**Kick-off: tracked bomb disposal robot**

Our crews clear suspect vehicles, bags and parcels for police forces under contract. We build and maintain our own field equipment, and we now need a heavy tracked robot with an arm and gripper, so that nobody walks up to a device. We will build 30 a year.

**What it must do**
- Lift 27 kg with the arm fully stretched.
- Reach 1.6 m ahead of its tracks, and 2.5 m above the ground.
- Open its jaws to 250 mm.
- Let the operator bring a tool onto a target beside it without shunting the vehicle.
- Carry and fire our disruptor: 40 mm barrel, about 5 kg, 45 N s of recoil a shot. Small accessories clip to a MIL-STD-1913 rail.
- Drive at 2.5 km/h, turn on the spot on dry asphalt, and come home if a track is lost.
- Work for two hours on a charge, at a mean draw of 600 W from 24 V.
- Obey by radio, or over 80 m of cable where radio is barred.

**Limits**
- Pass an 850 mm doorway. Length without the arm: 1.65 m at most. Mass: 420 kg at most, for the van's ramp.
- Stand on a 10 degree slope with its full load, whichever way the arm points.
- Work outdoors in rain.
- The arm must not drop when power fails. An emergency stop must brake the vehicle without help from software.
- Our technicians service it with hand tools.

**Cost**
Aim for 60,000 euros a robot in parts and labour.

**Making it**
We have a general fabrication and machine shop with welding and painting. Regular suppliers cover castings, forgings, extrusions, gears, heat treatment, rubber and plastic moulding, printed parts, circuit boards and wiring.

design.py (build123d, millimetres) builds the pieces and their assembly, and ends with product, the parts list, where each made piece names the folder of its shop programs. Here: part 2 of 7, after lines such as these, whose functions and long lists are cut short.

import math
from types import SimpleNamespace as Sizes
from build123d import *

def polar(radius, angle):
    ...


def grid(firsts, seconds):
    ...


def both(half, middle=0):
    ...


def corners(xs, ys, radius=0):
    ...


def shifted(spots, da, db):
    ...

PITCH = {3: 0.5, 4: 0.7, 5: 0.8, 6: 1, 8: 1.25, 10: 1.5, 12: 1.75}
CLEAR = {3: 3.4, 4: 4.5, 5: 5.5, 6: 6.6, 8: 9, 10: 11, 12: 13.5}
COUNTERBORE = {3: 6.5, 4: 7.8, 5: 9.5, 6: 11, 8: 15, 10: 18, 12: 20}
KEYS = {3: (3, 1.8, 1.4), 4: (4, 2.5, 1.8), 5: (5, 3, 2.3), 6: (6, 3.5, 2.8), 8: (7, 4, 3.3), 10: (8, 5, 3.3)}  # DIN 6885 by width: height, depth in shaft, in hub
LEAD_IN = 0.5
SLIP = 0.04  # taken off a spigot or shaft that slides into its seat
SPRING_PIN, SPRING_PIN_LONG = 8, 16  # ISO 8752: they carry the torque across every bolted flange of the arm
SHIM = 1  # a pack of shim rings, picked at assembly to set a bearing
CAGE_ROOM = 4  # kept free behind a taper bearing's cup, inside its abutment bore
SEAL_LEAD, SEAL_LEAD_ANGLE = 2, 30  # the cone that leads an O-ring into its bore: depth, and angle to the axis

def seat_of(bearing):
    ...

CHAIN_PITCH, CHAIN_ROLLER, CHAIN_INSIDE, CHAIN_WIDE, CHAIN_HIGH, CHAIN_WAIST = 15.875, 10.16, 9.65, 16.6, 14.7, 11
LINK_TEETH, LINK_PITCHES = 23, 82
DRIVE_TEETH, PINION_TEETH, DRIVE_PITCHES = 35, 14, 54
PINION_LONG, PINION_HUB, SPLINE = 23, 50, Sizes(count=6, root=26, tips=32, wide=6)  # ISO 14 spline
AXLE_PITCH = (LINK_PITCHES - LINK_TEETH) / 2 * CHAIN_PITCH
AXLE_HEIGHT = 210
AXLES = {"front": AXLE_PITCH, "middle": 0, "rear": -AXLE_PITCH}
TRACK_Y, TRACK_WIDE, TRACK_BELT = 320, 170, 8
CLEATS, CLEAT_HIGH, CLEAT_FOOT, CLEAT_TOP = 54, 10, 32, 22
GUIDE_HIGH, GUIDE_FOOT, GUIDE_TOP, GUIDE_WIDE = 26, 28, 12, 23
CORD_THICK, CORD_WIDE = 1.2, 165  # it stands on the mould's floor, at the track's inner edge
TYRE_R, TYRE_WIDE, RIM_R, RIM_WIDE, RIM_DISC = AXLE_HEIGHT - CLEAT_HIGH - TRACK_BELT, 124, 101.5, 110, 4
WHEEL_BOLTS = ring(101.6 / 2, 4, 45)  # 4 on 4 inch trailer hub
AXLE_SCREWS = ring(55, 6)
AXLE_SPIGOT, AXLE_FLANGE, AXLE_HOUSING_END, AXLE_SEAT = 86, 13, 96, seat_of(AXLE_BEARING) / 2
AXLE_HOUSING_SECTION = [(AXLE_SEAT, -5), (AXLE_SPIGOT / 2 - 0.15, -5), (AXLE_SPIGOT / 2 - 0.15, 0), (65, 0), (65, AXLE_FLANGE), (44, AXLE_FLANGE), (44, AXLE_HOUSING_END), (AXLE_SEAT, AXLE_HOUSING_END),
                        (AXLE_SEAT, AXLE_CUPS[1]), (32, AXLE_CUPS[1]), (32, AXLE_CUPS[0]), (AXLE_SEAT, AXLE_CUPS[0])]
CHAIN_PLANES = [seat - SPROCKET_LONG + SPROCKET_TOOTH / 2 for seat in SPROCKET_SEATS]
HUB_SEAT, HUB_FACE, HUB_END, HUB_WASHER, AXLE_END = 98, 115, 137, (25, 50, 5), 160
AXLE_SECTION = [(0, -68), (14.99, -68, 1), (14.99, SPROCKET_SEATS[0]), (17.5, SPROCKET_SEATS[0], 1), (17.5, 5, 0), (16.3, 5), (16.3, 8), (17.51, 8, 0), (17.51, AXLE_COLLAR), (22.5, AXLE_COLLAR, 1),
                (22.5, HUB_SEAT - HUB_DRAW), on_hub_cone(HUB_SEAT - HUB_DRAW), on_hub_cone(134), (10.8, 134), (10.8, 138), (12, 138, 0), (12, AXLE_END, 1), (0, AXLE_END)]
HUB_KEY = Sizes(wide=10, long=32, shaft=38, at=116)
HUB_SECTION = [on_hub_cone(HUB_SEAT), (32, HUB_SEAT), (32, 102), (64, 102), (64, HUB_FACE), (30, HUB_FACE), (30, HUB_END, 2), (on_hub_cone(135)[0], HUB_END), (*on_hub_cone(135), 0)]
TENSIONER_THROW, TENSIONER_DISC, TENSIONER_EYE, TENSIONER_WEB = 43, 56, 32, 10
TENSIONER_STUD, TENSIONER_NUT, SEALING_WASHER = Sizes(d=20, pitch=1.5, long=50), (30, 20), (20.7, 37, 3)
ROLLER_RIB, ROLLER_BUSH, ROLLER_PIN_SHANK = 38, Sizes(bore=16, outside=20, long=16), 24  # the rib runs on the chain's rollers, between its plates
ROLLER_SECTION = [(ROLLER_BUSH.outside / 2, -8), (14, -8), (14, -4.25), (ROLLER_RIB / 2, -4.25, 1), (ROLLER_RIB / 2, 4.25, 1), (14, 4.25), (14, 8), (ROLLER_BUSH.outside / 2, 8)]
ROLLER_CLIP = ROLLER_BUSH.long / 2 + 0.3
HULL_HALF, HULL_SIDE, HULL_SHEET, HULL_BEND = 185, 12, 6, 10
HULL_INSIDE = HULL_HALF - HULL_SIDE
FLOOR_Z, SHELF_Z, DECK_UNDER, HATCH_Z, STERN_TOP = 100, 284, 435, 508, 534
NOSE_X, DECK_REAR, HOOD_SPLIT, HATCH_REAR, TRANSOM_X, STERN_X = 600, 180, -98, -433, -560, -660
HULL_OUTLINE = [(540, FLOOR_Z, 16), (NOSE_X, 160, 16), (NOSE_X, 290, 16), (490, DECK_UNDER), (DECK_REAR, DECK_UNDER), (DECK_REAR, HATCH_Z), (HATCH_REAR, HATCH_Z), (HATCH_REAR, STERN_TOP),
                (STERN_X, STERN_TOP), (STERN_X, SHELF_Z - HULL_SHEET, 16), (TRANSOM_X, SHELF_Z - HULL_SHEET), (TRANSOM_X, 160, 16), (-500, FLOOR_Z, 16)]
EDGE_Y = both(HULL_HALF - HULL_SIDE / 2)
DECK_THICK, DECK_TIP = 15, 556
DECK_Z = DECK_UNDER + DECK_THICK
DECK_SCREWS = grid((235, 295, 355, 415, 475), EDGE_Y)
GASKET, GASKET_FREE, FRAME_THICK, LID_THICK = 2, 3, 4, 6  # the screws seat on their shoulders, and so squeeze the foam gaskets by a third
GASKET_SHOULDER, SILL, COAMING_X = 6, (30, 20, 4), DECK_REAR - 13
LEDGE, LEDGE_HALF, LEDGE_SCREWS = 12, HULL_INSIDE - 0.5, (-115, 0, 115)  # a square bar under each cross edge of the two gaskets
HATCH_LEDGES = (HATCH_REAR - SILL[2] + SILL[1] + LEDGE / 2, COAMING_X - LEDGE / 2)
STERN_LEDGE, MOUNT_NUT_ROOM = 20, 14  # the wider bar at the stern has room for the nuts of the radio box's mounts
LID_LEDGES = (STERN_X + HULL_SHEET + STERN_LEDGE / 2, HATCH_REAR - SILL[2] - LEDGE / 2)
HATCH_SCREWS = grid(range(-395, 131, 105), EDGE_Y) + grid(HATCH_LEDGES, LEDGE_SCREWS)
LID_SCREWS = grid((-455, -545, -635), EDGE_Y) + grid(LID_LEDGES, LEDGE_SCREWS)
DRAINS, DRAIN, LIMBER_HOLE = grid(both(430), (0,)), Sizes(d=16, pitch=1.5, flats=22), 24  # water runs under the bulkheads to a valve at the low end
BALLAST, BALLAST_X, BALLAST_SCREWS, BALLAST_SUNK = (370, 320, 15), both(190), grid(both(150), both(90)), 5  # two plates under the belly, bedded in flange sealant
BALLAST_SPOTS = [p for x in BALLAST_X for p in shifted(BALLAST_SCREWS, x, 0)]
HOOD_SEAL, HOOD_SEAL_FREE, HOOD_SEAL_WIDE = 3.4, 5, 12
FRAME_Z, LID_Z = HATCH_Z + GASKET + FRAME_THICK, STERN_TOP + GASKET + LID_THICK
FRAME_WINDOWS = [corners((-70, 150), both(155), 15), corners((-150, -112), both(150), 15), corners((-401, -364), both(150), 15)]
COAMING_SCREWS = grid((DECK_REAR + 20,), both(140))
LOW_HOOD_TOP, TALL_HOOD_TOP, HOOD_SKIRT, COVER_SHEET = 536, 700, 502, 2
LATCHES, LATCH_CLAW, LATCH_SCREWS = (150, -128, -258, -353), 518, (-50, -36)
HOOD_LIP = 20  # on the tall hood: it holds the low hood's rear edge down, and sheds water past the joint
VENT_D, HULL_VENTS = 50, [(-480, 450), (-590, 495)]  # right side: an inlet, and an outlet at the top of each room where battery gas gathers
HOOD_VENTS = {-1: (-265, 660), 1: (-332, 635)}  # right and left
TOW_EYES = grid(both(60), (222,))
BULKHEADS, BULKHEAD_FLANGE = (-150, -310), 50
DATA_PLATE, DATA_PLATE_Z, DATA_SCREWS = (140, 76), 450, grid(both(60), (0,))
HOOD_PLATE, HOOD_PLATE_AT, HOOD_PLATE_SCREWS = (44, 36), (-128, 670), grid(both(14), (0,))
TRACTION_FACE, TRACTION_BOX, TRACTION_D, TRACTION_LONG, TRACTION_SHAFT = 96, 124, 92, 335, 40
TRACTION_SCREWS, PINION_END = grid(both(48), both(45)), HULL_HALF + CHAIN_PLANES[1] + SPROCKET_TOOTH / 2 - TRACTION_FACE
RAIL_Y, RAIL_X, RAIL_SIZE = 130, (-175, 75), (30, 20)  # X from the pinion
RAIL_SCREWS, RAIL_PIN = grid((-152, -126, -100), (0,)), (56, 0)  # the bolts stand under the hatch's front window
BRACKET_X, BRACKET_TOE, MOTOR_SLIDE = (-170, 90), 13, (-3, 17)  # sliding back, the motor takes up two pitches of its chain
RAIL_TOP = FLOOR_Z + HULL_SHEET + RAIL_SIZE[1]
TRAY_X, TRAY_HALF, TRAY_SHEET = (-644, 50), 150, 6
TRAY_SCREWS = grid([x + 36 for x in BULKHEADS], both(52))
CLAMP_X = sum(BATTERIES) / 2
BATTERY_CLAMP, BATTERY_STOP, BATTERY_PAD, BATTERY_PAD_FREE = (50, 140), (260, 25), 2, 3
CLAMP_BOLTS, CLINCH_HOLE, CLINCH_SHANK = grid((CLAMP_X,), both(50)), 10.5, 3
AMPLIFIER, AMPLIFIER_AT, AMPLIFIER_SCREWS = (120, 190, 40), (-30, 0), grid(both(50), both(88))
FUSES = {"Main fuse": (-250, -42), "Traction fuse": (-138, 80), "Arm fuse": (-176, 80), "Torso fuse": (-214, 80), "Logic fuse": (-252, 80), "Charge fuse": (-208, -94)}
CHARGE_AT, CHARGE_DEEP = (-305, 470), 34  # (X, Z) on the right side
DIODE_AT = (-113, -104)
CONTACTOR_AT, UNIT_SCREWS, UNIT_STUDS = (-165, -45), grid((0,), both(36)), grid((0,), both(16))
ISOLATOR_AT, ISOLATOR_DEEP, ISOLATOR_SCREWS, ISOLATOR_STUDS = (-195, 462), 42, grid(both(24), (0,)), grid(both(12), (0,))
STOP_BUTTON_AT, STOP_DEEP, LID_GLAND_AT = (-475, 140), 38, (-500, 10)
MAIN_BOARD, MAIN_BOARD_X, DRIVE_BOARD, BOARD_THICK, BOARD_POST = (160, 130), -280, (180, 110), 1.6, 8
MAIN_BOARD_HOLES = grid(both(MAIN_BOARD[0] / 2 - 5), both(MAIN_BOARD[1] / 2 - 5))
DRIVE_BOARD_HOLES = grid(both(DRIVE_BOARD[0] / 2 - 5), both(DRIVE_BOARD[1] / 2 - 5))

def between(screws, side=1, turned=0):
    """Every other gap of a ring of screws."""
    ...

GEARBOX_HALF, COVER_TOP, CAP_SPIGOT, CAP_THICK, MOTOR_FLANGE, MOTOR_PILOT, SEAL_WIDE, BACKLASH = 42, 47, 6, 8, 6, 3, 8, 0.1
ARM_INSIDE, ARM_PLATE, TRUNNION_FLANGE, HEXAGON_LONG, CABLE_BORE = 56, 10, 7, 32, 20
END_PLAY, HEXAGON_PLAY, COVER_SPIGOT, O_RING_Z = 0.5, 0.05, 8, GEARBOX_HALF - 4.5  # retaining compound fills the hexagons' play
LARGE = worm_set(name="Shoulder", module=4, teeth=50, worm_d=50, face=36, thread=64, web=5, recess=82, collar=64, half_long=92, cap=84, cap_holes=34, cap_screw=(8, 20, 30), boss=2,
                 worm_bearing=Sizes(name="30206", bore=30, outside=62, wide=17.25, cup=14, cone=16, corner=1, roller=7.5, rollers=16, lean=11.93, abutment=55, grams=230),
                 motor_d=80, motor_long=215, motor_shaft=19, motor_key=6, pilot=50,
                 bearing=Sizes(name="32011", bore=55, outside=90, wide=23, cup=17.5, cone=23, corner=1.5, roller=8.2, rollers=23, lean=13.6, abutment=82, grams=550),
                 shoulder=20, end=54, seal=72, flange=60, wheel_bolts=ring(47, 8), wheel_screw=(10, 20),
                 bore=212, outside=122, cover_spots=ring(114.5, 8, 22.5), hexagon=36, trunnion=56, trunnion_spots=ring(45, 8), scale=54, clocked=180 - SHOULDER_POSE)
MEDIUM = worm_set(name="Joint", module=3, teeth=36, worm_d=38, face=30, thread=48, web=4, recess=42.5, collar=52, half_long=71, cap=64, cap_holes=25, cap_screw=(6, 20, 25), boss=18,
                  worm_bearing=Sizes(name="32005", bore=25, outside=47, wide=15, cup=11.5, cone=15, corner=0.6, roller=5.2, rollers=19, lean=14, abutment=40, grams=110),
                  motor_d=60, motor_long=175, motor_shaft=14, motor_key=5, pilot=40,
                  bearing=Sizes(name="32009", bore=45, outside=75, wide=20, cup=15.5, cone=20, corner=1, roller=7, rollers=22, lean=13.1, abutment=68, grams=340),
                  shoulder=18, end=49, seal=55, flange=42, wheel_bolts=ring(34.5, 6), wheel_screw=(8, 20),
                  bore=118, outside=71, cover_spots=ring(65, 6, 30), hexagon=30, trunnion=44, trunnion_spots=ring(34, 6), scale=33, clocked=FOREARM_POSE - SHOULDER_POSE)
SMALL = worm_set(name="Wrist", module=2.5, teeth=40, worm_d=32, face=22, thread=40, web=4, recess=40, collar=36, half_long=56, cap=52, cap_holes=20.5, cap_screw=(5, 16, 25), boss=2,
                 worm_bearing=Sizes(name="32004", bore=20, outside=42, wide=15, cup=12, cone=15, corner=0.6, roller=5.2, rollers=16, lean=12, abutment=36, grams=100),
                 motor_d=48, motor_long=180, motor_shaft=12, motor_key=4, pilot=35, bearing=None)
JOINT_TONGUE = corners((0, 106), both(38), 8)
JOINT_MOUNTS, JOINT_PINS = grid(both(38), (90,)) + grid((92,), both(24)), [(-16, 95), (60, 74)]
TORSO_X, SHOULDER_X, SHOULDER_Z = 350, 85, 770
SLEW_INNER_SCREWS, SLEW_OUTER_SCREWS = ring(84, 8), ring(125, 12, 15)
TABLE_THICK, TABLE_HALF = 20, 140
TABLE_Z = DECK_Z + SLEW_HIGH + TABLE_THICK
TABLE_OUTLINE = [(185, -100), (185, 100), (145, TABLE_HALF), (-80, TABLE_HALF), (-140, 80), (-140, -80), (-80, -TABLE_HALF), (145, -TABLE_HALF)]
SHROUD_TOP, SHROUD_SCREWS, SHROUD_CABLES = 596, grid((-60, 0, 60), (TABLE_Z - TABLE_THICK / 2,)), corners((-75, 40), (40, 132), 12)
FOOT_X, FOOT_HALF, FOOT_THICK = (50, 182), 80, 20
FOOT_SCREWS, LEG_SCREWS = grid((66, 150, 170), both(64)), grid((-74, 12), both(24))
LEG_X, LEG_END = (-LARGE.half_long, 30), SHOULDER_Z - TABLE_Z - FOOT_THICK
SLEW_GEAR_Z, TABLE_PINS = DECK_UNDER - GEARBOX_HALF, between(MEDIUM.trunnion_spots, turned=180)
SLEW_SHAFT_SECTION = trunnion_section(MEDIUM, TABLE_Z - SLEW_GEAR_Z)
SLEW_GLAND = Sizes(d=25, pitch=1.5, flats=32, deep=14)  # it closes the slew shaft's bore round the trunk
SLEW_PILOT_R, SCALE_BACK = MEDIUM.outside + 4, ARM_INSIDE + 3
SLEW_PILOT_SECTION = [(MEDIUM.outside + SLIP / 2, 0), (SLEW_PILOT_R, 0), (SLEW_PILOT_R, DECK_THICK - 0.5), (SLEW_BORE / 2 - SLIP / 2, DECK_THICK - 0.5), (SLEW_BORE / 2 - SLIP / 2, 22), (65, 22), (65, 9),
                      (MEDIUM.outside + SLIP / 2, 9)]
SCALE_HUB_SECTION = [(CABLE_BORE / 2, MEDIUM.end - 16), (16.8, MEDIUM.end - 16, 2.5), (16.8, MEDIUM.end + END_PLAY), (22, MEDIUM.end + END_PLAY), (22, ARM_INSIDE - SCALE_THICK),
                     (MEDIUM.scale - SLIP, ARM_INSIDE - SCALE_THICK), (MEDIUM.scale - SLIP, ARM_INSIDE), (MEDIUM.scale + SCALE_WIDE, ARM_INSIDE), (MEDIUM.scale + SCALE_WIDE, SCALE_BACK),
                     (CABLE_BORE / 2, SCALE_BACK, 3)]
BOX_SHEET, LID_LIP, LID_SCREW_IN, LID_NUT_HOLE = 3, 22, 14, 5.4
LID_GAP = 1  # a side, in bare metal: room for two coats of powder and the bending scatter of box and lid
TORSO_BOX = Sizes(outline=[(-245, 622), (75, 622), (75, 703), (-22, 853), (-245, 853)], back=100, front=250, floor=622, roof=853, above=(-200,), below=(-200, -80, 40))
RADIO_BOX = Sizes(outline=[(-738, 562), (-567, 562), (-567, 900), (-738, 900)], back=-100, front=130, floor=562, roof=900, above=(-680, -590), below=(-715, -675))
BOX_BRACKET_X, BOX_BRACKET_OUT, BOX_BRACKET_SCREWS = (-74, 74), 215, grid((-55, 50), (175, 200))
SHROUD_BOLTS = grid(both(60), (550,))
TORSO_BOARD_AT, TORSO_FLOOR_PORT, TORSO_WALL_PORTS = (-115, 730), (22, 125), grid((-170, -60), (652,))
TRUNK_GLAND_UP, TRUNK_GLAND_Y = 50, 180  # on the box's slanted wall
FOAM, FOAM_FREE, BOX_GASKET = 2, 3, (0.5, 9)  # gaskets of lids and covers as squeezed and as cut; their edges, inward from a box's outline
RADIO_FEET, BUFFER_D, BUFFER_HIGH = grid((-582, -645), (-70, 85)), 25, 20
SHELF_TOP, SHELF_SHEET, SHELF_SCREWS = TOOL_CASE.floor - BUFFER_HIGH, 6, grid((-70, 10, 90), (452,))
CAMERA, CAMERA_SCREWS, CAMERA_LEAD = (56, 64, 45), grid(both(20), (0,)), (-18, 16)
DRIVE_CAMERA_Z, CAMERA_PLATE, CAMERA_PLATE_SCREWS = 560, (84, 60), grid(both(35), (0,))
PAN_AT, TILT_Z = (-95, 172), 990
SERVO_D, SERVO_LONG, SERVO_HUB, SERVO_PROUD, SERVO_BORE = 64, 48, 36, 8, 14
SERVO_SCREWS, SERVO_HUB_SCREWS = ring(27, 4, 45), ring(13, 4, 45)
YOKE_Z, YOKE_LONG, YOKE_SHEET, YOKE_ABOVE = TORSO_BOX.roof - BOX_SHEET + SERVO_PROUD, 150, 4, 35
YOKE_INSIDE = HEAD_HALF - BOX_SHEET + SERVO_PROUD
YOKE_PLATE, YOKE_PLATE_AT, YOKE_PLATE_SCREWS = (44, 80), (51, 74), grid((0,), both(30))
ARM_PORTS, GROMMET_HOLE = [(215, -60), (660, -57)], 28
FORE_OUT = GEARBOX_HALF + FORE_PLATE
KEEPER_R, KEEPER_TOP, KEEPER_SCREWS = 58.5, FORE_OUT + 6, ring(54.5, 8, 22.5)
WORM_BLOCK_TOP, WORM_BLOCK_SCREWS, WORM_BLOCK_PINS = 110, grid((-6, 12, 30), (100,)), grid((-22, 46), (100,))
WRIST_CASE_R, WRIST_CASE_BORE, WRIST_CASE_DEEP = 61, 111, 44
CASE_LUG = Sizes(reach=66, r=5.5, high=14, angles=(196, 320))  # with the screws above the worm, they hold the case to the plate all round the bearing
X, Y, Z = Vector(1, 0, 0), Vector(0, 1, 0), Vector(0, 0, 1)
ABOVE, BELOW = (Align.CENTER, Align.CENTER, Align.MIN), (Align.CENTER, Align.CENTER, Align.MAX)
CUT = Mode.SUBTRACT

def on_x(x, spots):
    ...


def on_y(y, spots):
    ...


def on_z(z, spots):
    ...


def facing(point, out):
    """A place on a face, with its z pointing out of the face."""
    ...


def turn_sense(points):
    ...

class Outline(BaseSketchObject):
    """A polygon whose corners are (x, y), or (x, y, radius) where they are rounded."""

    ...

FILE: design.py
def beside(points, offsets, closed=True):
    """The corners of a line whose sides are each moved to the left by their offset."""
    spots = [Vector(p[0], p[1]) for p in points]
    sides = [(b - a).normalized() for a, b in zip(spots, spots[1:] + spots[:1] * closed)]
    moved = []
    for k, corner in enumerate(spots):
        i, j = (k - 1, k) if closed else (max(k - 1, 0), min(k, len(sides) - 1))
        sine, cosine = sides[i].cross(sides[j]).Z, sides[i].dot(sides[j])
        p = corner + Z.cross(sides[i]) * offsets[i] + sides[i] * ((offsets[i] * cosine - offsets[j]) / sine if abs(sine) > 1e-9 else 0)
        moved.append((p.X, p.Y))
    return moved


class BentStrip(Outline):
    """The edge of a bent sheet, which lies to the left of the line through the points."""

    def __init__(self, points, thick, radius):
        near, far = beside(points, [0] * len(points), False), beside(points, [thick] * len(points), False)
        for k in range(1, len(points) - 1):
            left = turn_sense(list(points[k - 1:k + 2])) > 0
            near[k], far[k] = (*near[k], radius + thick * left), (*far[k], radius + thick * (not left))
        super().__init__(near + far[::-1])


def chamfered(section):
    """A half section (r, z) with its outside corners broken; a third number sets that corner's chamfer."""
    sense, out = turn_sense(section), []
    for k, p in enumerate(section):
        before, here, after = (Vector(q[0], q[1]) for q in (section[k - 1], p, section[(k + 1) % len(section)]))
        size = p[2] if len(p) > 2 else LEAD_IN
        if size and p[0] > 0 and sense * (here - before).cross(after - here).Z > 1e-9:
            out += [tuple(here + (q - here).normalized() * size)[:2] for q in (before, after)]
        else:
            out.append(p[:2])
    return out


def revolved(section, mode=Mode.ADD):
    with BuildSketch(Plane.XZ) as half:
        Outline(section)
    revolve(half.sketch, Axis.Z, mode=mode)


def block(xs, ys, zs, mode=Mode.ADD):
    with Locations((sum(xs) / 2, sum(ys) / 2, sum(zs) / 2)):
        Box(abs(xs[1] - xs[0]), abs(ys[1] - ys[0]), abs(zs[1] - zs[0]), mode=mode)


def boss(points, out, d, high):
    with Locations(*[facing(p, out) for p in points]):
        Cylinder(d / 2, high, align=ABOVE)


def drilled(points, out, d, deep):
    with Locations(*[facing(p, out) for p in points]):
        Cylinder(d / 2, deep, align=BELOW, mode=CUT)


def tapped(points, out, size, deep):
    """Blind threads, with the tap drill's run-on below them."""
    drilled(points, out, size, deep)
    drilled(points, out, size - PITCH[size], deep + 2 * PITCH[size])


def counterbored(points, out, size, through, sunk):
    drilled(points, out, CLEAR[size], through)
    drilled(points, out, COUNTERBORE[size], sunk)


def hexagon(flats, zs, mode=Mode.ADD):
    with BuildSketch(Plane.XY.offset(zs[0])) as section:
        RegularPolygon(flats / 2, 6, major_radius=False)
    extrude(section.sketch, zs[1] - zs[0], dir=Z, mode=mode)


def keyseat(key):
    """A DIN 6885 pocket on the +Y side of a shaft along Z."""
    with BuildSketch(Plane.XZ.offset(KEYS[key.wide][1] - key.shaft / 2)) as pocket:
        with Locations((0, key.at)):
            SlotOverall(key.long, key.wide, rotation=90)
    extrude(pocket.sketch, key.wide, dir=Y, mode=CUT)


def keyway(wide, bore, zs):
    """A DIN 6885 groove on the +Y side of a bore along Z."""
    block(both(wide / 2), (0, bore / 2 + KEYS[wide][2]), zs, CUT)


def splined(zs, mode=Mode.ADD):
    with BuildSketch(Plane.XY.offset(zs[0])) as section:
        with PolarLocations(SPLINE.tips / 4, SPLINE.count):
            Rectangle(SPLINE.tips, SPLINE.wide)
        Circle(SPLINE.root / 2)
        Circle(SPLINE.tips / 2, mode=Mode.INTERSECT)
    extrude(section.sketch, zs[1] - zs[0], dir=Z, mode=mode)


def folded_pan(outline, thick, heights, way=-1):
    """A sheet with its outer face on z = 0 and a flange toward "way" on each side of the outline that has a height."""
    # The gaps at its corners are filled with seam sealer before painting, which is not drawn
    heights = heights if isinstance(heights, list) else [heights] * len(outline)
    flat = beside(outline, [2 * thick * bool(h) for h in heights])
    with BuildSketch() as floor:
        Outline(flat)
    extrude(floor.sketch, thick, dir=Z * way)
    sides = [Vector(b) - Vector(a) for a, b in zip(flat, flat[1:] + flat[:1])]
    for k, (side, high) in enumerate(zip(sides, heights)):
        if high:
            along = side.normalized()
            start = Plane(flat[k], x_dir=along.cross(Z), z_dir=along * -way)
            with BuildSketch(start) as bend:
                BentStrip([(0, 0), (2 * thick, 0), (2 * thick, high)], thick, thick)
            extrude(bend.sketch, side.length, dir=along)
            ears = [max(thick * math.tan(math.radians(side.get_angle(sides[j])) / 2) - 0.3, 0) * bool(heights[j]) for j in (k - 1, (k + 1) % len(sides))]
            ears = [ear if ear > thick / 2 else 0 for ear in ears]
            with BuildSketch(start.offset(way * ears[0])) as wall:  # beyond the bend the flanges close the corners
                Outline(corners((thick, 2 * thick), (3 * thick, high)))
            extrude(wall.sketch, side.length + sum(ears), dir=along)


class GearTeeth(BaseSketchObject):
    """Involute teeth of 20 degrees, seen along the axis, with a gap on +Y. "lift" shifts the profile outward; "proud" raises the tips."""

    def __init__(self, module, teeth, backlash, helix=0, rotation=0, lift=0, proud=0.2, mode=Mode.ADD):
        slant = math.cos(math.radians(helix))
        pitch, pressure = module * teeth / slant / 2, math.atan(math.tan(math.radians(20)) / slant)
        base, root, tip = pitch * math.cos(pressure), pitch + lift - 1.25 * module, pitch + module + proud
        foot, thinned = root if helix else max(base, root), backlash / 2 - lift * math.tan(pressure)

        def half_tooth(radius):
            roll = math.acos(min(base / radius, 1))
            return math.degrees(math.pi / 2 / teeth - thinned / pitch + math.tan(pressure) - pressure - math.tan(roll) + roll)

        edges = []
        for k in range(teeth):
            middle = 90 + (k + 0.5) * 360 / teeth
            for side in (-1, 1):
                edges.append(Edge.make_three_point_arc(*[polar(r, middle + side * half_tooth(r)) for r in (foot, (foot + tip) / 2, tip)]))
                if foot > root:
                    edges.append(Edge.make_line(*[polar(r, middle + side * half_tooth(foot)) for r in (root, foot)]))
            edges.append(Edge.make_line(polar(tip, middle - half_tooth(tip)), polar(tip, middle + half_tooth(tip))))
            edges.append(Edge.make_line(polar(root, middle + half_tooth(foot)), polar(root, middle + 360 / teeth - half_tooth(foot))))
        face = Face(Wire(edges))
        super().__init__(face if face.normal_at().Z > 0 else -face, rotation, mode=mode)


def pitch_radius(teeth):
    return CHAIN_PITCH / 2 / math.sin(math.pi / teeth)


def chain_layout(first, second, pitches, gap_at):
    """The centre distance, the pins, and the angle of a gap of the second sprocket, if the first has a gap at that angle."""
    r1, r2, lean = pitch_radius(first), pitch_radius(second), 0
    for _ in range(30):
        wrap = second * (0.5 - lean / 180)
        run = (pitches - wrap - first * (0.5 + lean / 180)) / 2
        lean = math.degrees(math.atan2(r1 - r2, run * CHAIN_PITCH))
    centres, phase, pins = math.hypot(r1 - r2, run * CHAIN_PITCH), (90 - lean - gap_at) * first / 360 % 1, []
    for s in (k + phase for k in range(pitches)):
        if s < run:
            pins.append(Vector(polar(r1, 90 - lean)) + Vector(polar(s * CHAIN_PITCH, -lean)))
        elif s < run + wrap:
            gap = 90 - lean - (s - run) * 360 / second
            pins.append(X * centres + Vector(polar(r2, gap)))
        elif s < 2 * run + wrap:
            pins.append(X * centres + Vector(polar(r2, lean - 90)) - Vector(polar((s - run - wrap) * CHAIN_PITCH, lean)))
        else:
            pins.append(Vector(polar(r1, lean - 90 - (s - 2 * run - wrap) * 360 / first)))
    return Sizes(centres=centres, pins=pins, gap=gap, lean=lean)


LINK_CHAIN = chain_layout(LINK_TEETH, LINK_TEETH, LINK_PITCHES, 90)
DRIVE_CHAIN = chain_layout(DRIVE_TEETH, PINION_TEETH, DRIVE_PITCHES, -90)
TRACTION_X = AXLE_PITCH - DRIVE_CHAIN.centres


def tensioner(pin, way, plane):
    """The front one (way 1) presses its chain's upper run down, the rear one lifts the lower run."""
    stud = pitch_radius(LINK_TEETH) + (CHAIN_ROLLER + ROLLER_RIB) / 2 - TENSIONER_THROW
    roller, journal, shank = -plane - HULL_SIDE, (ROLLER_BUSH.bore - SLIP) / 2, ROLLER_PIN_SHANK / 2
    shoulder, groove = roller - ROLLER_BUSH.long / 2, roller + ROLLER_CLIP
    section = [(0, 2), (journal, 2), (journal, TENSIONER_WEB), (shank, TENSIONER_WEB), (shank, shoulder), (journal, shoulder), (journal, groove, 0), (7.6, groove), (7.6, groove + 1.1),
               (journal, groove + 1.1, 0), (journal, groove + 2.8), (0, groove + 2.8)]
    return Sizes(pin=f"{pin} roller pin", way=way, stud=(way * AXLE_PITCH / 2, AXLE_HEIGHT + way * stud), roller=roller, pin_section=section)


TENSIONERS = {"front": tensioner("Short", 1, CHAIN_PLANES[0]), "rear": tensioner("Long", -1, CHAIN_PLANES[1])}


# ---------------------------------------------------------------- hull

def hull_side(right):
    """Lies in its XY plane, as the robot's X and Z."""
    with BuildPart() as side:
        with BuildSketch():
            Outline(HULL_OUTLINE)
            with Locations(*[(x, AXLE_HEIGHT) for x in AXLES.values()]):
                Circle(AXLE_SPIGOT / 2, mode=CUT)
                with Locations(*AXLE_SCREWS):
                    Circle(8 / 2, mode=CUT)
        extrude(amount=HULL_SIDE / 2, both=True)
        top = HULL_SIDE / 2
        drilled(on_z(top, [t.stud for t in TENSIONERS.values()]), Z, TENSIONER_STUD.d + 0.5, HULL_SIDE)
        drilled(on_z(top, grid(LATCHES, [LATCH_CLAW + z for z in LATCH_SCREWS])), Z, 4, HULL_SIDE)
        for spots, edge, size in ((DECK_SCREWS, DECK_UNDER, 6), (HATCH_SCREWS, HATCH_Z, 5), (LID_SCREWS, STERN_TOP, 5)):
            tapped([Vector(x, edge, 0) for x, y in spots if y == EDGE_Y[1]], Y, size, 2 * size + 5)
        if right:
            drilled(on_z(top, SHELF_SCREWS), Z, 8, HULL_SIDE)
            drilled(on_z(top, [ISOLATOR_AT]), Z, 26, HULL_SIDE)
            drilled(on_z(top, [CHARGE_AT]), Z, 22.3, HULL_SIDE)
            drilled(on_z(top, HULL_VENTS), Z, VENT_D + 0.6, HULL_SIDE)
            drilled(on_z(top, shifted(ISOLATOR_SCREWS, *ISOLATOR_AT)), Z, CLEAR[5], HULL_SIDE)
    return side.part


def make_left_hull_side():
    return hull_side(False)


def make_right_hull_side():
    return hull_side(True)


def make_belly_plate():
    brow, deck = Vector(HULL_OUTLINE[2][:2]), Vector(HULL_OUTLINE[3])
    line = [p[:2] for p in HULL_OUTLINE[-3:] + HULL_OUTLINE[:3]] + [tuple(deck + (brow - deck).normalized())[:2]]
    with BuildPart() as belly:
        with BuildSketch(Plane.XZ):
            BentStrip(line, HULL_SHEET, HULL_BEND)
        extrude(amount=HULL_INSIDE, both=True)
        drilled(on_x(NOSE_X, TOW_EYES), X, CLEAR[10], HULL_SHEET)
        drilled(on_x(TRANSOM_X, TOW_EYES), -X, CLEAR[10], HULL_SHEET)
        drilled(on_z(FLOOR_Z, DRAINS), -Z, DRAIN.d, HULL_SHEET)
        drilled(on_z(FLOOR_Z, BALLAST_SPOTS), -Z, CLINCH_HOLE, HULL_SHEET)
    return belly.part


def make_ballast_plate():
    with BuildPart() as plate:
        with BuildSketch():
            RectangleRounded(*BALLAST[:2], 10)
        extrude(amount=-BALLAST[2])
        counterbored(on_z(-BALLAST[2], BALLAST_SCREWS), -Z, 8, BALLAST[2], BALLAST_SUNK)
    return plate.part


def make_stern_plate():
    with BuildPart() as stern:
        with BuildSketch(Plane.XZ):
            BentStrip([(STERN_X, STERN_TOP), (STERN_X, SHELF_Z - HULL_SHEET), (TRANSOM_X + 16, SHELF_Z - HULL_SHEET)], HULL_SHEET, HULL_BEND)
        extrude(amount=HULL_INSIDE, both=True)
        drilled(on_x(STERN_X, shifted(DATA_SCREWS, 0, DATA_PLATE_Z)), -X, 4, HULL_SHEET)
    return stern.part


def small_plate(size, screws):
    with BuildPart() as plate:
        with BuildSketch():
            RectangleRounded(*size, 5)
        extrude(amount=COVER_SHEET)
        drilled(on_z(COVER_SHEET, screws), Z, CLEAR[4], COVER_SHEET)
    return plate.part


def make_data_plate():
    return small_plate(DATA_PLATE, DATA_SCREWS)


def make_hood_plate():
    return small_plate(HOOD_PLATE, HOOD_PLATE_SCREWS)


def make_yoke_plate():
    return small_plate(YOKE_PLATE, YOKE_PLATE_SCREWS)


def make_bulkhead():
    with BuildPart() as bulkhead:
        with BuildSketch(Plane.XZ):
            BentStrip([(BULKHEAD_FLANGE, SHELF_Z), (0, SHELF_Z), (0, FLOOR_Z + HULL_SHEET)], HULL_SHEET, HULL_BEND)
        extrude(amount=HULL_INSIDE, both=True)
        with BuildSketch(Plane.YZ):  # the chains pass through two notches
            for side in (-1, 1):
                Outline(corners((side * 104, side * 140), (128, SHELF_Z + 20), 8))
            with Locations((0, FLOOR_Z + HULL_SHEET)):
                Circle(LIMBER_HOLE / 2)
        extrude(amount=BULKHEAD_FLANGE, mode=CUT)
        drilled(on_z(SHELF_Z, shifted(TRAY_SCREWS[:2], -BULKHEADS[0], 0)), Z, 6, HULL_SHEET)
    return bulkhead.part


def make_motor_rail():
    wide, high = RAIL_SIZE
    with BuildPart() as rail:
        block(RAIL_X, both(wide / 2), (-high, 0))
        drilled(on_z(0, RAIL_SCREWS), Z, 10, high)
        drilled(on_z(0, [RAIL_PIN]), Z, SPRING_PIN, high)
    return rail.part


def motor_bracket(ahead):
    """Its z runs outward from the gearbox face, and "ahead" is the way of the robot's front along x. It slides on its bolts and a pin to tension the drive chain."""
    foot, out, top, (rear, front) = RAIL_TOP - AXLE_HEIGHT, RAIL_Y - TRACTION_FACE, TRACTION_BOX / 2, BRACKET_X
    with BuildPart() as bracket:
        with BuildSketch(Plane.YZ.offset(ahead * rear)):
            BentStrip([(foot, out + BRACKET_TOE), (foot, 0), (top, 0)], HULL_SHEET, HULL_BEND)
        extrude(amount=ahead * (front - rear))
        with BuildSketch():
            Outline([(ahead * rear, foot + 50), (ahead * -top, top), (ahead * rear, top)])
        extrude(amount=HULL_SHEET, mode=CUT)
        drilled([Vector()], -Z, 50.5, HULL_SHEET)
        drilled(on_z(0, TRACTION_SCREWS), -Z, CLEAR[8], HULL_SHEET)
        with BuildSketch(Plane.XZ.offset(-foot)):
            for first, last, wide in ((RAIL_SCREWS[0][0], RAIL_SCREWS[-1][0], CLEAR[10]), (RAIL_PIN[0], RAIL_PIN[0], SPRING_PIN + 0.6)):
                start, end = first + MOTOR_SLIDE[0], last + MOTOR_SLIDE[1]
                with Locations((ahead * (start + end) / 2, out)):
                    SlotCenterToCenter(end - start, wide)
        extrude(amount=-HULL_SHEET, mode=CUT)
    return bracket.part


def make_left_motor_bracket():
    return motor_bracket(-1)


def make_right_motor_bracket():
    return motor_bracket(1)


def make_chain_tensioner():
    disc, eye = TENSIONER_DISC / 2, TENSIONER_EYE / 2
    touch = math.degrees(math.acos((disc - eye) / TENSIONER_THROW))
    with BuildPart() as crank:
        with BuildSketch():
            with BuildLine():
                heel = CenterArc((0, 0), disc, touch, 360 - 2 * touch)
                toe = CenterArc((TENSIONER_THROW, 0), eye, -touch, 2 * touch)
                Line(heel @ 1, toe @ 0)
                Line(toe @ 1, heel @ 0)
            make_face()
        extrude(amount=TENSIONER_WEB)
        drilled([Vector()], -Z, TENSIONER_STUD.d, TENSIONER_WEB)
        drilled([X * TENSIONER_THROW], -Z, ROLLER_BUSH.bore, TENSIONER_WEB)
    return crank.part


def roller_pin(t):
    with BuildPart() as pin:
        revolved(chamfered(t.pin_section))
    return pin.part


def make_short_roller_pin():
    return roller_pin(TENSIONERS["front"])


def make_long_roller_pin():
    return roller_pin(TENSIONERS["rear"])


def make_tensioner_roller():
    with BuildPart() as roller:
        revolved(chamfered(ROLLER_SECTION))
    return roller.part


def make_power_tray():
    with BuildPart() as tray:
        with BuildSketch():
            Outline(corners(TRAY_X, both(TRAY_HALF), 6))
        extrude(amount=TRAY_SHEET)
        drilled(on_z(0, TRAY_SCREWS), -Z, CLEAR[6], TRAY_SHEET)
        drilled(on_z(0, CLAMP_BOLTS), -Z, CLINCH_HOLE, TRAY_SHEET)
        drilled(on_z(0, shifted(AMPLIFIER_SCREWS, *AMPLIFIER_AT) + [p for at in (CONTACTOR_AT, DIODE_AT, *FUSES.values()) for p in shifted(UNIT_SCREWS, *at)]), -Z, 5, TRAY_SHEET)
    return tray.part


def make_battery_clamp():
    """Lies on the inner edges of both batteries, under the battery lid."""
    with BuildPart() as clamp:
        with BuildSketch():
            RectangleRounded(*BATTERY_CLAMP, 6)
        extrude(amount=TRAY_SHEET)
        drilled(on_z(0, shifted(CLAMP_BOLTS, -CLAMP_X, 0)), -Z, CLEAR[8], TRAY_SHEET)
    return clamp.part


def make_battery_stop():
    with BuildPart() as stop:
        with BuildSketch(Plane.YZ):
            Rectangle(*BATTERY_STOP, align=(Align.CENTER, Align.MIN))
        extrude(amount=BOX_SHEET)
        fillet(stop.edges().filter_by(Axis.X).group_by(Axis.Z)[-1], 6)
    return stop.part


def make_battery_pad():
    with BuildPart() as pad:
        with BuildSketch(Plane.YZ):
            RectangleRounded(*BATTERY_STOP, 6, align=(Align.CENTER, Align.MIN))
        extrude(amount=-BATTERY_PAD_FREE)
    return pad.part


def make_hatch_sill():
    """An angle across the hull: it closes the step between hatch frame and battery lid, and bears both gaskets."""
    high, wide, wall = SILL
    with BuildPart() as sill:
        with BuildSketch(Plane.XZ):
            Outline([(0, 0), (wide, 0), (wide, wall), (wall, wall), (wall, high), (0, high)])
        extrude(amount=HULL_INSIDE, both=True)
    return sill.part


def make_gasket_ledge():
    with BuildPart() as ledge:
        Box(LEDGE, 2 * LEDGE_HALF, LEDGE, align=BELOW)
        drilled(on_z(0, grid((0,), LEDGE_SCREWS)), Z, 5, LEDGE)
    return ledge.part


def make_stern_ledge():
    with BuildPart() as ledge:
        Box(STERN_LEDGE, 2 * LEDGE_HALF, LEDGE, align=BELOW)
        drilled(on_z(0, grid((0,), LEDGE_SCREWS)), Z, 5, LEDGE)
        drilled(on_z(0, shifted(RADIO_FEET[2:], -LID_LEDGES[0], 0)), Z, MOUNT_NUT_ROOM, LEDGE)
    return ledge.part


def make_hood_seal():
    with BuildPart() as seal:
        with BuildSketch():
            Rectangle(HOOD_SEAL_WIDE, 2 * HULL_HALF)
        extrude(amount=HOOD_SEAL_FREE)
    return seal.part


def make_deck():
    with BuildPart() as deck:
        with BuildSketch():
            Outline([(DECK_REAR + 0.5, -HULL_HALF), (DECK_TIP, -HULL_HALF, 20), (DECK_TIP, HULL_HALF, 20), (DECK_REAR + 0.5, HULL_HALF)])
            with Locations((TORSO_X, 0)):
                Circle(SLEW_PILOT_R + 0.8, mode=CUT)
        extrude(amount=-DECK_THICK)
        counterbored(on_z(0, DECK_SCREWS), Z, 6, DECK_THICK, 3)
        counterbored([Vector(TORSO_X - x, -y, 0) for x, y in JOINT_MOUNTS], Z, 8, DECK_THICK, 7)
        drilled([Vector(TORSO_X - x, -y, 0) for x, y in JOINT_PINS], Z, SPRING_PIN, DECK_THICK)
        drilled(on_z(0, shifted(SLEW_INNER_SCREWS, TORSO_X, 0)), Z, 10, DECK_THICK)
        drilled(on_z(0, COAMING_SCREWS), Z, 5, DECK_THICK)
    return deck.part


def make_coaming():
    with BuildPart() as coaming:
        with BuildSketch(Plane.XZ):
            BentStrip([(COAMING_X, HATCH_Z), (COAMING_X, DECK_Z), (DECK_REAR + 29, DECK_Z)], BOX_SHEET, BOX_SHEET)
        extrude(amount=HULL_INSIDE - 0.5, both=True)
        drilled(on_z(DECK_Z, COAMING_SCREWS), -Z, CLEAR[5], BOX_SHEET)
    return coaming.part


def make_hatch_gasket():
    with BuildPart() as gasket:
        with BuildSketch():
            Outline(corners((HATCH_REAR + 0.5, DECK_REAR), both(HULL_HALF), 2))
            Outline(corners((HATCH_LEDGES[0] + LEDGE / 2, HATCH_LEDGES[1] - LEDGE / 2), both(HULL_INSIDE), 5), mode=CUT)
        extrude(amount=GASKET_FREE)
        drilled(on_z(0, HATCH_SCREWS), -Z, CLEAR[GASKET_SHOULDER], GASKET_FREE)
    return gasket.part


def make_hatch_frame():
    with BuildPart() as frame:
        with BuildSketch():
            Outline(corners((HATCH_REAR + 0.5, DECK_REAR), both(HULL_HALF), 2))
            for window in FRAME_WINDOWS:
                Outline(window, mode=CUT)
        extrude(amount=-FRAME_THICK)
        drilled(on_z(0, HATCH_SCREWS), Z, CLEAR[GASKET_SHOULDER], FRAME_THICK)
        drilled(on_z(0, shifted(MAIN_BOARD_HOLES, MAIN_BOARD_X, 0)), Z, 3, FRAME_THICK)
    return frame.part


def hood(xs, top, vents=(), nuts=()):
    """Its end walls stand on the hood seals; its sides hang over the hull and take the latches' claws."""
    half = HULL_HALF + 0.5 + COVER_SHEET
    with BuildPart() as cover:
        folded_pan(corners(xs, both(half)), COVER_SHEET, [top - HOOD_SKIRT, top - FRAME_Z - HOOD_SEAL] * 2)
        with BuildSketch(Plane.XZ):
            with Locations(*[(x, LATCH_CLAW + 2 - top) for x in LATCHES if xs[0] < x < xs[1]]):
                Rectangle(16.8, 4)
        extrude(amount=half, both=True, mode=CUT)
        for side, (x, z) in vents:
            drilled([Vector(x, side * half, z - top)], Y * side, VENT_D + 0.6, COVER_SHEET)
        for x, z in nuts:
            drilled([Vector(x, half, z - top)], Y, LID_NUT_HOLE, COVER_SHEET)
    return cover.part


def make_low_hood():
    return hood((HOOD_SPLIT + 0.5, DECK_REAR), LOW_HOOD_TOP)


def make_electronics_hood():
    return hood((HATCH_REAR + 0.5, HOOD_SPLIT), TALL_HOOD_TOP, HOOD_VENTS.items(), shifted(HOOD_PLATE_SCREWS, *HOOD_PLATE_AT))


def make_hood_lip():
    with BuildPart() as lip:
        with BuildSketch():
            Outline([(0, -HULL_HALF), (HOOD_LIP, -HULL_HALF, 5), (HOOD_LIP, HULL_HALF, 5), (0, HULL_HALF)])
        extrude(amount=BOX_SHEET)
    return lip.part


def make_lid_gasket():
    with BuildPart() as gasket:
        with BuildSketch():
            Outline(corners((STERN_X, HATCH_REAR), both(HULL_HALF), 2))
            Outline(corners((LID_LEDGES[0] + STERN_LEDGE / 2, LID_LEDGES[1] - LEDGE / 2), both(HULL_INSIDE), 5), mode=CUT)
        extrude(amount=GASKET_FREE)
        drilled(on_z(0, LID_SCREWS), -Z, CLEAR[GASKET_SHOULDER], GASKET_FREE)
        drilled(on_z(0, RADIO_FEET[2:]), -Z, MOUNT_NUT_ROOM, GASKET_FREE)
    return gasket.part


def make_battery_lid():
    with BuildPart() as lid:
        with BuildSketch():
            Outline(corners((STERN_X, HATCH_REAR), both(HULL_HALF), 2))
        extrude(amount=-LID_THICK)
        drilled(on_z(0, LID_SCREWS), Z, CLEAR[GASKET_SHOULDER], LID_THICK)
        drilled(on_z(0, RADIO_FEET), Z, CLEAR[6], LID_THICK)
        drilled(on_z(0, [STOP_BUTTON_AT]), Z, 22.3, LID_THICK)  # IEC 60947-5-1 panel hole
        drilled(on_z(0, [LID_GLAND_AT]), Z, 12.4, LID_THICK)
    return lid.part


# ---------------------------------------------------------------- running gear

def make_axle_housing():
    with BuildPart() as housing:
        revolved(chamfered(AXLE_HOUSING_SECTION))
        drilled(on_z(0, AXLE_SCREWS), -Z, CLEAR[8], AXLE_FLANGE)
    return housing.part


def make_stub_axle():
    with BuildPart() as axle:
        revolved(chamfered(AXLE_SECTION))
        keyseat(HUB_KEY)
    return axle.part


def make_wheel_hub():
    with BuildPart() as hub:
        revolved(chamfered(HUB_SECTION))
        keyway(HUB_KEY.wide, HUB_KEY.shaft, (HUB_SEAT, HUB_END))
        drilled(on_z(HUB_FACE, WHEEL_BOLTS), Z, 12, HUB_FACE - HUB_SEAT)
    return hub.part


def track_places():
    """One place for each cleat on the belt's outer face, with its y pointing outward."""
    radius, run, places = TYRE_R + TRACK_BELT, 2 * AXLE_PITCH, []
    for k in range(CLEATS // 2):
        s = (k + 0.3) * (run + math.pi * radius) / (CLEATS // 2)
        turned = math.degrees(max(s - run, 0) / radius)
        places.append(Pos(min(s, run) - AXLE_PITCH, 0) * Rot(0, 0, -turned) * Pos(0, radius))
    return places + [Rot(0, 0, 180) * place for place in places]


def cord_ply(mode=Mode.ADD):
    with BuildSketch(Plane.XY.offset(-TRACK_WIDE / 2)) as ply:
        SlotCenterToCenter(2 * AXLE_PITCH, 2 * TYRE_R + TRACK_BELT + CORD_THICK)
        SlotCenterToCenter(2 * AXLE_PITCH, 2 * TYRE_R + TRACK_BELT - CORD_THICK, mode=CUT)
    extrude(ply.sketch, CORD_WIDE, mode=mode)


def make_track():
    with BuildPart() as track:
        with BuildSketch():
            SlotCenterToCenter(2 * AXLE_PITCH, 2 * (TYRE_R + TRACK_BELT))
            with Locations(*track_places()):
                Outline([(-CLEAT_FOOT / 2, -2), (CLEAT_FOOT / 2, -2), (CLEAT_TOP / 2, CLEAT_HIGH), (-CLEAT_TOP / 2, CLEAT_HIGH)])
            SlotCenterToCenter(2 * AXLE_PITCH, 2 * TYRE_R, mode=CUT)
        extrude(amount=TRACK_WIDE / 2, both=True)
        for first, side in enumerate((-1, 1)):  # guide lugs, in turn on the two edges
            with BuildSketch(Plane.XY.offset(side * TRACK_WIDE / 2)):
                with Locations(*track_places()[first::2]):
                    Outline([(-GUIDE_FOOT / 2, 2 - TRACK_BELT), (GUIDE_FOOT / 2, 2 - TRACK_BELT), (GUIDE_TOP / 2, -TRACK_BELT - GUIDE_HIGH), (-GUIDE_TOP / 2, -TRACK_BELT - GUIDE_HIGH)])
            extrude(amount=-side * GUIDE_WIDE)
        cord_ply(CUT)
    return track.part


# ---------------------------------------------------------------- worm gearboxes

def output_shaft(s):
    with BuildPart() as shaft:
        revolved(chamfered(s.shaft_section))
        hexagon(s.hexagon, both(s.end), CUT)
        drilled(on_z(-s.web, s.wheel_bolts), Z, s.wheel_screw[0], s.shoulder - s.web)
        drilled(on_z(-s.web, between(s.wheel_bolts)), Z, SPRING_PIN, s.shoulder - s.web)
    return shaft.part


def bearing_cover(s):
    with BuildPart() as cover:
        revolved(chamfered(s.cover_section))
        drilled(on_z(COVER_TOP, s.cover_spots), Z, CLEAR[5], COVER_TOP - GEARBOX_HALF)
        tapped(on_z(COVER_TOP, s.reader_spots), Z, 3, 7)
    return cover.part


def hexagon_flats(s):
    with BuildSketch(Plane.XY.offset(s.end + END_PLAY)) as waste:
        Circle(s.hexagon)
        RegularPolygon((s.hexagon - HEXAGON_PLAY) / 2, 6, major_radius=False, mode=CUT)
    extrude(waste.sketch, -2 * HEXAGON_LONG, mode=CUT)


def trunnion(s, section):
    """A hollow hexagon that enters the output shaft, with a flange for the link."""
    top = section[-1][1]
    with BuildPart() as pin:
        revolved(chamfered(section))
        hexagon_flats(s)
        drilled(on_z(top, s.trunnion_spots), Z, CLEAR[8], TRUNNION_FLANGE)
        drilled(on_z(top, between(s.trunnion_spots)), Z, SPRING_PIN, TRUNNION_FLANGE)
        drilled(on_z(top, between(s.trunnion_spots, -1)), Z, 6, TRUNNION_FLANGE)  # threads that jack it off its pins
    return pin.part


def worm_cap(s, for_motor):
    """Its spigot holds the worm's bearing, at the closed end through the shims; z = 0 is the housing's face."""
    with BuildPart() as cap:
        with BuildSketch():
            RectangleRounded(s.cap, s.cap, 5)
        extrude(amount=CAP_THICK)
        boss([Vector()], -Z, seat_of(s.worm_bearing) - SLIP, CAP_SPIGOT if for_motor else CAP_SPIGOT - SHIM)
        drilled([Z * -CAP_SPIGOT], -Z, s.worm_bearing.abutment, CAGE_ROOM)
        if for_motor:
            drilled([Z * CAP_THICK], Z, s.pilot, CAP_THICK + CAP_SPIGOT)
        else:
            boss([Z * CAP_THICK], Z, s.pilot - 6, s.boss)
        drilled(on_z(0, s.cap_spots), -Z, CLEAR[s.cap_screw[0]], CAP_THICK)
    return cap.part

def seal_lead_ins(s):
    flare = SEAL_LEAD * math.tan(math.radians(SEAL_LEAD_ANGLE))
    with Locations(*[facing(out * GEARBOX_HALF, out) for out in (Z, -Z)]):
        Cone(s.bore / 2, s.bore / 2 + flare, SEAL_LEAD, align=BELOW, mode=CUT)


def worm_bores(s):
    for out in (X, -X):
        tapped(on_x(out.X * s.half_long, shifted(s.cap_spots, s.centres, 0)), out, s.cap_screw[0], 2 * s.cap_screw[0] + 3)
    drilled([Vector(s.half_long, s.centres, 0)], X, seat_of(s.worm_bearing), 2 * s.half_long)


def make_shoulder_housing():
    s = LARGE
    with BuildPart() as housing:
        with BuildSketch() as profile:
            Circle(s.outside)
            Outline([(s.half_long, 0), (s.half_long, s.top, 3), (LEG_X[1], s.top, 15), (LEG_X[1], LEG_END), (LEG_X[0], LEG_END), (LEG_X[0], 0)])
            fillet(profile.vertices().filter_by_position(Axis.Y, 60, 100), 11)
            Circle(s.bore / 2, mode=CUT)
        extrude(amount=GEARBOX_HALF, both=True)
        seal_lead_ins(s)
        for out in (Z, -Z):
            tapped(on_z(out.Z * GEARBOX_HALF, s.cover_spots), out, 5, 9)
        for side in (-1, 1):  # seats of the two caps
            block((side * s.half_long, side * s.outside), (s.centres - s.cap / 2 - 0.5, s.top), both(GEARBOX_HALF), CUT)
        worm_bores(s)
        tapped(on_y(LEG_END, LEG_SCREWS), Y, 12, 26)
        tapped([Vector(LEG_X[0], SHOULDER_Z - DRIVE_CAMERA_Z, z) for z, _ in CAMERA_PLATE_SCREWS], -X, 5, 10)
        drilled([Vector(LEG_X[0], SHOULDER_Z - DRIVE_CAMERA_Z, z) for z, _ in CAMERA_SCREWS], -X, 9, 3)  # room for the camera's screw heads
    return housing.part


def make_joint_housing():
    s = MEDIUM
    with BuildPart() as housing:
        with BuildSketch() as profile:
            Circle(s.outside)
            Outline([(-s.half_long, 0), (-s.half_long, s.top, 3), (s.half_long, s.top, 3), (s.half_long, 0)])
            Outline(JOINT_TONGUE)
            fillet(profile.vertices().filter_by_position(Axis.Y, -40, -36).sort_by(Axis.X)[0], 11)
            Circle(s.bore / 2, mode=CUT)
        extrude(amount=GEARBOX_HALF, both=True)
        seal_lead_ins(s)
        for out in (Z, -Z):
            tapped(on_z(out.Z * GEARBOX_HALF, s.cover_spots), out, 5, 9)
            tapped(on_z(out.Z * GEARBOX_HALF, JOINT_MOUNTS), out, 8, 15)
            drilled(on_z(out.Z * GEARBOX_HALF, JOINT_PINS), out, SPRING_PIN, SPRING_PIN_LONG / 2 + 1)
        worm_bores(s)
    return housing.part


def make_wrist_worm_housing():
    """A closed case over worm and wheel; the forearm's left plate and its sealed bearing shut the open side."""
    s, lug = SMALL, CASE_LUG
    touch = math.degrees(math.acos((WRIST_CASE_R - lug.r) / lug.reach))
    with BuildPart() as housing:
        with BuildSketch() as profile:
            Outline([(-s.half_long, 0), (s.half_long, 0), (s.half_long, WORM_BLOCK_TOP, 5), (-32, WORM_BLOCK_TOP, 5), (-32, s.top, 9), (-s.half_long, s.top)])
            Circle(WRIST_CASE_R)
            fillet(profile.vertices().filter_by_position(Axis.Y, 10, 35), 11)
        extrude(amount=s.cap / 2, both=True)
        with BuildSketch(Plane.XY.offset(-s.cap / 2)):
            for angle in lug.angles:
                Outline([(0, 0), polar(WRIST_CASE_R, angle - touch), (*polar(WRIST_CASE_R / math.cos(math.radians(touch)), angle), lug.r), polar(WRIST_CASE_R, angle + touch)])
        extrude(amount=lug.high)
        drilled(on_z(-s.cap / 2, [polar(lug.reach, angle) for angle in lug.angles]), -Z, CLEAR[5], lug.high)
        drilled([Z * -s.cap / 2], -Z, 2 * KEEPER_R + 1, KEEPER_TOP - FORE_OUT + 3)
        drilled([Z * -s.cap / 2], -Z, WRIST_CASE_BORE, WRIST_CASE_DEEP)
        worm_bores(s)
        counterbored(on_z(s.cap / 2, WORM_BLOCK_SCREWS), Z, 8, s.cap, 13)
        drilled(on_z(-s.cap / 2, WORM_BLOCK_PINS), -Z, SPRING_PIN, SPRING_PIN_LONG / 2 + 1)
    return housing.part


def make_shoulder_motor_cap():
    return worm_cap(LARGE, True)


def make_shoulder_end_cap():
    return worm_cap(LARGE, False)


def make_shoulder_output_shaft():
    return output_shaft(LARGE)


def make_shoulder_bearing_cover():
    return bearing_cover(LARGE)


def make_shoulder_trunnion():
    return trunnion(LARGE, LARGE.trunnion_section)


def make_joint_motor_cap():
    return worm_cap(MEDIUM, True)


def make_joint_end_cap():
    return worm_cap(MEDIUM, False)


def make_joint_output_shaft():
    return output_shaft(MEDIUM)


def make_joint_bearing_cover():
    return bearing_cover(MEDIUM)


def make_joint_trunnion():
    return trunnion(MEDIUM, MEDIUM.trunnion_section)


def make_wrist_motor_cap():
    return worm_cap(SMALL, True)


def make_wrist_end_cap():
    return worm_cap(SMALL, False)


# ---------------------------------------------------------------- torso

def make_slew_shaft():
    mouth = [Z * SLEW_SHAFT_SECTION[-1][1]]
    with BuildPart() as shaft:
        add(trunnion(MEDIUM, SLEW_SHAFT_SECTION))
        drilled(mouth, Z, SLEW_GLAND.d, SLEW_GLAND.deep)
        drilled(mouth, Z, SLEW_GLAND.d - SLEW_GLAND.pitch, SLEW_GLAND.deep + 2 * SLEW_GLAND.pitch)
    return shaft.part


def make_slew_pilot():
    """Sits on the slew gearbox's bearing cover, and centres the slewing ring on it."""
    with BuildPart() as pilot:
        revolved(chamfered(SLEW_PILOT_SECTION))
    return pilot.part


def make_slew_scale_hub():
    """Carries the torso's absolute scale under the slew gearbox."""
    with BuildPart() as hub:
        revolved(chamfered(SCALE_HUB_SECTION))
        hexagon_flats(MEDIUM)
    return hub.part


def make_turntable():
    with BuildPart() as table:
        with BuildSketch():
            Outline([(*p, 6) for p in TABLE_OUTLINE])
            Circle(MEDIUM.bearing.bore / 2 - 0.5, mode=CUT)
        extrude(amount=-TABLE_THICK)
        counterbored(on_z(0, SLEW_OUTER_SCREWS), Z, 10, TABLE_THICK, 10.5)
        drilled(on_z(0, MEDIUM.trunnion_spots), Z, 8, TABLE_THICK)
        drilled(on_z(0, TABLE_PINS), Z, SPRING_PIN, TABLE_THICK)
        drilled(on_z(0, FOOT_SCREWS), Z, 10, TABLE_THICK)
        for out in (Y, -Y):
            tapped(on_y(out.Y * TABLE_HALF, shifted(SHROUD_SCREWS, 0, -TABLE_Z)), out, 6, 14)
    return table.part


def make_turret_shroud():
    gaps = [-COVER_SHEET - 0.5 * (a[1] != b[1]) for a, b in zip(TABLE_OUTLINE, TABLE_OUTLINE[1:] + TABLE_OUTLINE[:1])]
    deep = SHROUD_TOP - TABLE_Z + TABLE_THICK
    with BuildPart() as shroud:
        folded_pan(beside(TABLE_OUTLINE, gaps), COVER_SHEET, [0] + [deep] * 7)
        with BuildSketch():
            Outline(corners((FOOT_X[0] - 2, FOOT_X[1] + 20), both(FOOT_HALF + 2), 5))
            Outline(SHROUD_CABLES)
        extrude(amount=-COVER_SHEET, mode=CUT)
        for out in (Y, -Y):
            drilled(on_y(out.Y * (TABLE_HALF + COVER_SHEET), shifted(SHROUD_SCREWS, 0, -SHROUD_TOP)), out, CLEAR[6], COVER_SHEET)
        drilled(on_y(TABLE_HALF + COVER_SHEET, shifted(SHROUD_BOLTS, 0, -SHROUD_TOP)), Y, CLEAR[6], COVER_SHEET)
    return shroud.part


def make_shoulder_foot():
    with BuildPart() as foot:
        with BuildSketch():
            Outline(corners(FOOT_X, both(FOOT_HALF), 6))
        extrude(amount=FOOT_THICK)
        drilled(on_z(0, FOOT_SCREWS), -Z, CLEAR[10], FOOT_THICK)
        counterbored([Vector(SHOULDER_X - x, y, 0) for x, y in LEG_SCREWS], -Z, 12, FOOT_THICK, 12.5)
    return foot.part


def make_box_bracket():
    web = TABLE_HALF + COVER_SHEET
    with BuildPart() as bracket:
        with BuildSketch(Plane.YZ.offset(BOX_BRACKET_X[0])):
            BentStrip([(BOX_BRACKET_OUT, TORSO_BOX.floor), (web, TORSO_BOX.floor), (web, TABLE_Z - TABLE_THICK)], HULL_SHEET, HULL_BEND)
        extrude(amount=BOX_BRACKET_X[1] - BOX_BRACKET_X[0])
        drilled(on_y(web, SHROUD_SCREWS + SHROUD_BOLTS), -Y, CLEAR[6], HULL_SHEET)
        drilled(on_z(TORSO_BOX.floor, BOX_BRACKET_SCREWS), Z, 6, HULL_SHEET)
    return bracket.part


def in_box(box, points):
    """Points of the robot's frame in a box's own, whose pan lies in XY and rises toward -Z."""
    return [Vector(p.X, p.Z, box.back - p.Y) for p in points]


def lid_screws(box):
    y = (box.front - LID_SCREW_IN,)
    return (on_z(box.roof, grid(box.above, y)), 1), (on_z(box.floor, grid(box.below, y)), -1)


def deep_pan(outline, deep, welded=None):
    """Where the last bend would strike the punch, that side stays open for a welded wall."""
    sides = range(len(outline))
    folded_pan(beside(outline, [BOX_SHEET * (k == welded) for k in sides]), BOX_SHEET, [deep * (k != welded) for k in sides])


def box_rim(box):
    return box.front - 2 * COVER_SHEET


def box_pan(box, welded=None):
    deep_pan(box.outline, box_rim(box) - box.back, welded)
    lid_nut_holes(box)


def lid_nut_holes(box):
    for points, side in lid_screws(box):
        drilled(in_box(box, points), Y * side, LID_NUT_HOLE, BOX_SHEET)


def box_lid(box, lips=None):
    """Lies in XY with its lips toward +Z, over the walls of its box."""
    lips = lips or [LID_LIP] * len(box.outline)
    gaps = [(-COVER_SHEET - LID_GAP) * bool(lip) for lip in lips]
    folded_pan(beside(box.outline, gaps), COVER_SHEET, lips, 1)
    for points, side in lid_screws(box):
        drilled([Vector(p.X, p.Z + side * LID_GAP, LID_SCREW_IN) for p in points], Y * -side, CLEAR[4], COVER_SHEET)


def foam_gasket(outline, outer, inner, gap=None):
    """Its edges lie so far inside each side of the outline."""
    with BuildPart() as gasket:
        with BuildSketch():
            Outline(beside(outline, outer))
            Outline(beside(outline, inner), mode=CUT)
            if gap:
                Outline(gap, mode=CUT)
        extrude(amount=FOAM_FREE)
    return gasket.part


def box_gasket(box):
    return foam_gasket(box.outline, *([edge] * len(box.outline) for edge in BOX_GASKET))


def make_torso_box_gasket():
    return box_gasket(TORSO_BOX)


def make_radio_box_gasket():
    return box_gasket(RADIO_BOX)


def trunk_gland_seat():
    low, high = on_y(TRUNK_GLAND_Y, TORSO_BOX.outline[2:4])
    slope = (high - low).normalized()
    return low + slope * TRUNK_GLAND_UP, Y.cross(slope)


def make_torso_box():
    box = TORSO_BOX
    with BuildPart() as pan:
        box_pan(box, welded=0)
        mouth, out = trunk_gland_seat()
        with Locations(Plane(in_box(box, [mouth])[0], z_dir=(out.X, out.Z, 0))):
            Cylinder(GROMMET_HOLE / 2, BOX_SHEET, align=BELOW, mode=CUT)
        drilled(in_box(box, on_z(box.roof, [PAN_AT])), Y, SERVO_HUB + 2, BOX_SHEET)
        drilled(in_box(box, on_z(box.roof, shifted(SERVO_SCREWS, *PAN_AT))), Y, CLEAR[4], BOX_SHEET)
        drilled(on_z(0, shifted(DRIVE_BOARD_HOLES, *TORSO_BOARD_AT)), Z, CLEAR[3], BOX_SHEET)
        drilled(on_z(0, TORSO_WALL_PORTS), Z, GROMMET_HOLE, BOX_SHEET)
    return pan.part


def make_torso_box_floor():
    box = TORSO_BOX
    (rear, _), (front, _) = box.outline[:2]
    with BuildPart() as floor:
        with BuildSketch(Plane.XY.offset(box.floor)):
            Outline([(rear, box.back, 2 * BOX_SHEET), (front, box.back, 2 * BOX_SHEET), (front, box_rim(box)), (rear, box_rim(box))])
        extrude(amount=BOX_SHEET)
        drilled(on_z(box.floor, BOX_BRACKET_SCREWS), -Z, CLEAR[6], BOX_SHEET)
        drilled(on_z(box.floor, [TORSO_FLOOR_PORT]), -Z, GROMMET_HOLE, BOX_SHEET)
        drilled(lid_screws(box)[1][0], -Z, LID_NUT_HOLE, BOX_SHEET)
    return floor.part


def make_torso_box_lid():
    with BuildPart() as lid:
        box_lid(TORSO_BOX)
    return lid.part


def make_camera_plate():
    with BuildPart() as plate:
        with BuildSketch():
            RectangleRounded(*CAMERA_PLATE, 5)
        extrude(amount=BOX_SHEET)
        drilled(on_z(0, CAMERA_PLATE_SCREWS), -Z, CLEAR[5], BOX_SHEET)
        drilled(on_z(0, CAMERA_SCREWS), -Z, CLEAR[4], BOX_SHEET)
    return plate.part


def make_camera_yoke():
    half, axis = YOKE_INSIDE + YOKE_SHEET, TILT_Z - YOKE_Z
    with BuildPart() as yoke:
        with BuildSketch(Plane.YZ):
            BentStrip([(-half, axis + YOKE_ABOVE), (-half, 0), (YOKE_INSIDE, 0)], YOKE_SHEET, YOKE_SHEET + 1)
        extrude(amount=YOKE_LONG / 2, both=True)
        fillet(yoke.edges().filter_by(Axis.Y).group_by(Axis.Z)[-1], 30)
        drilled([Vector()], -Z, SERVO_BORE, YOKE_SHEET)
        drilled(on_z(0, SERVO_HUB_SCREWS), -Z, CLEAR[4], YOKE_SHEET)
        drilled(on_y(-half, shifted(SERVO_HUB_SCREWS, 0, axis)), -Y, CLEAR[4], YOKE_SHEET)
    return yoke.part


def make_yoke_cheek():
    half, axis = YOKE_LONG / 2, TILT_Z - YOKE_Z
    with BuildPart() as cheek:
        with BuildSketch(Plane.XZ.offset(-YOKE_INSIDE)):
            Outline([(-half, 0), (half, 0), (half, axis + YOKE_ABOVE, 30), (-half, axis + YOKE_ABOVE, 30)])
        extrude(amount=YOKE_SHEET, dir=Y)
        drilled([Vector(0, YOKE_INSIDE, axis)], -Y, 10.3, YOKE_SHEET)
        drilled(on_y(YOKE_INSIDE, shifted(YOKE_PLATE_SCREWS, *YOKE_PLATE_AT)), -Y, 4, YOKE_SHEET)
    return cheek.part
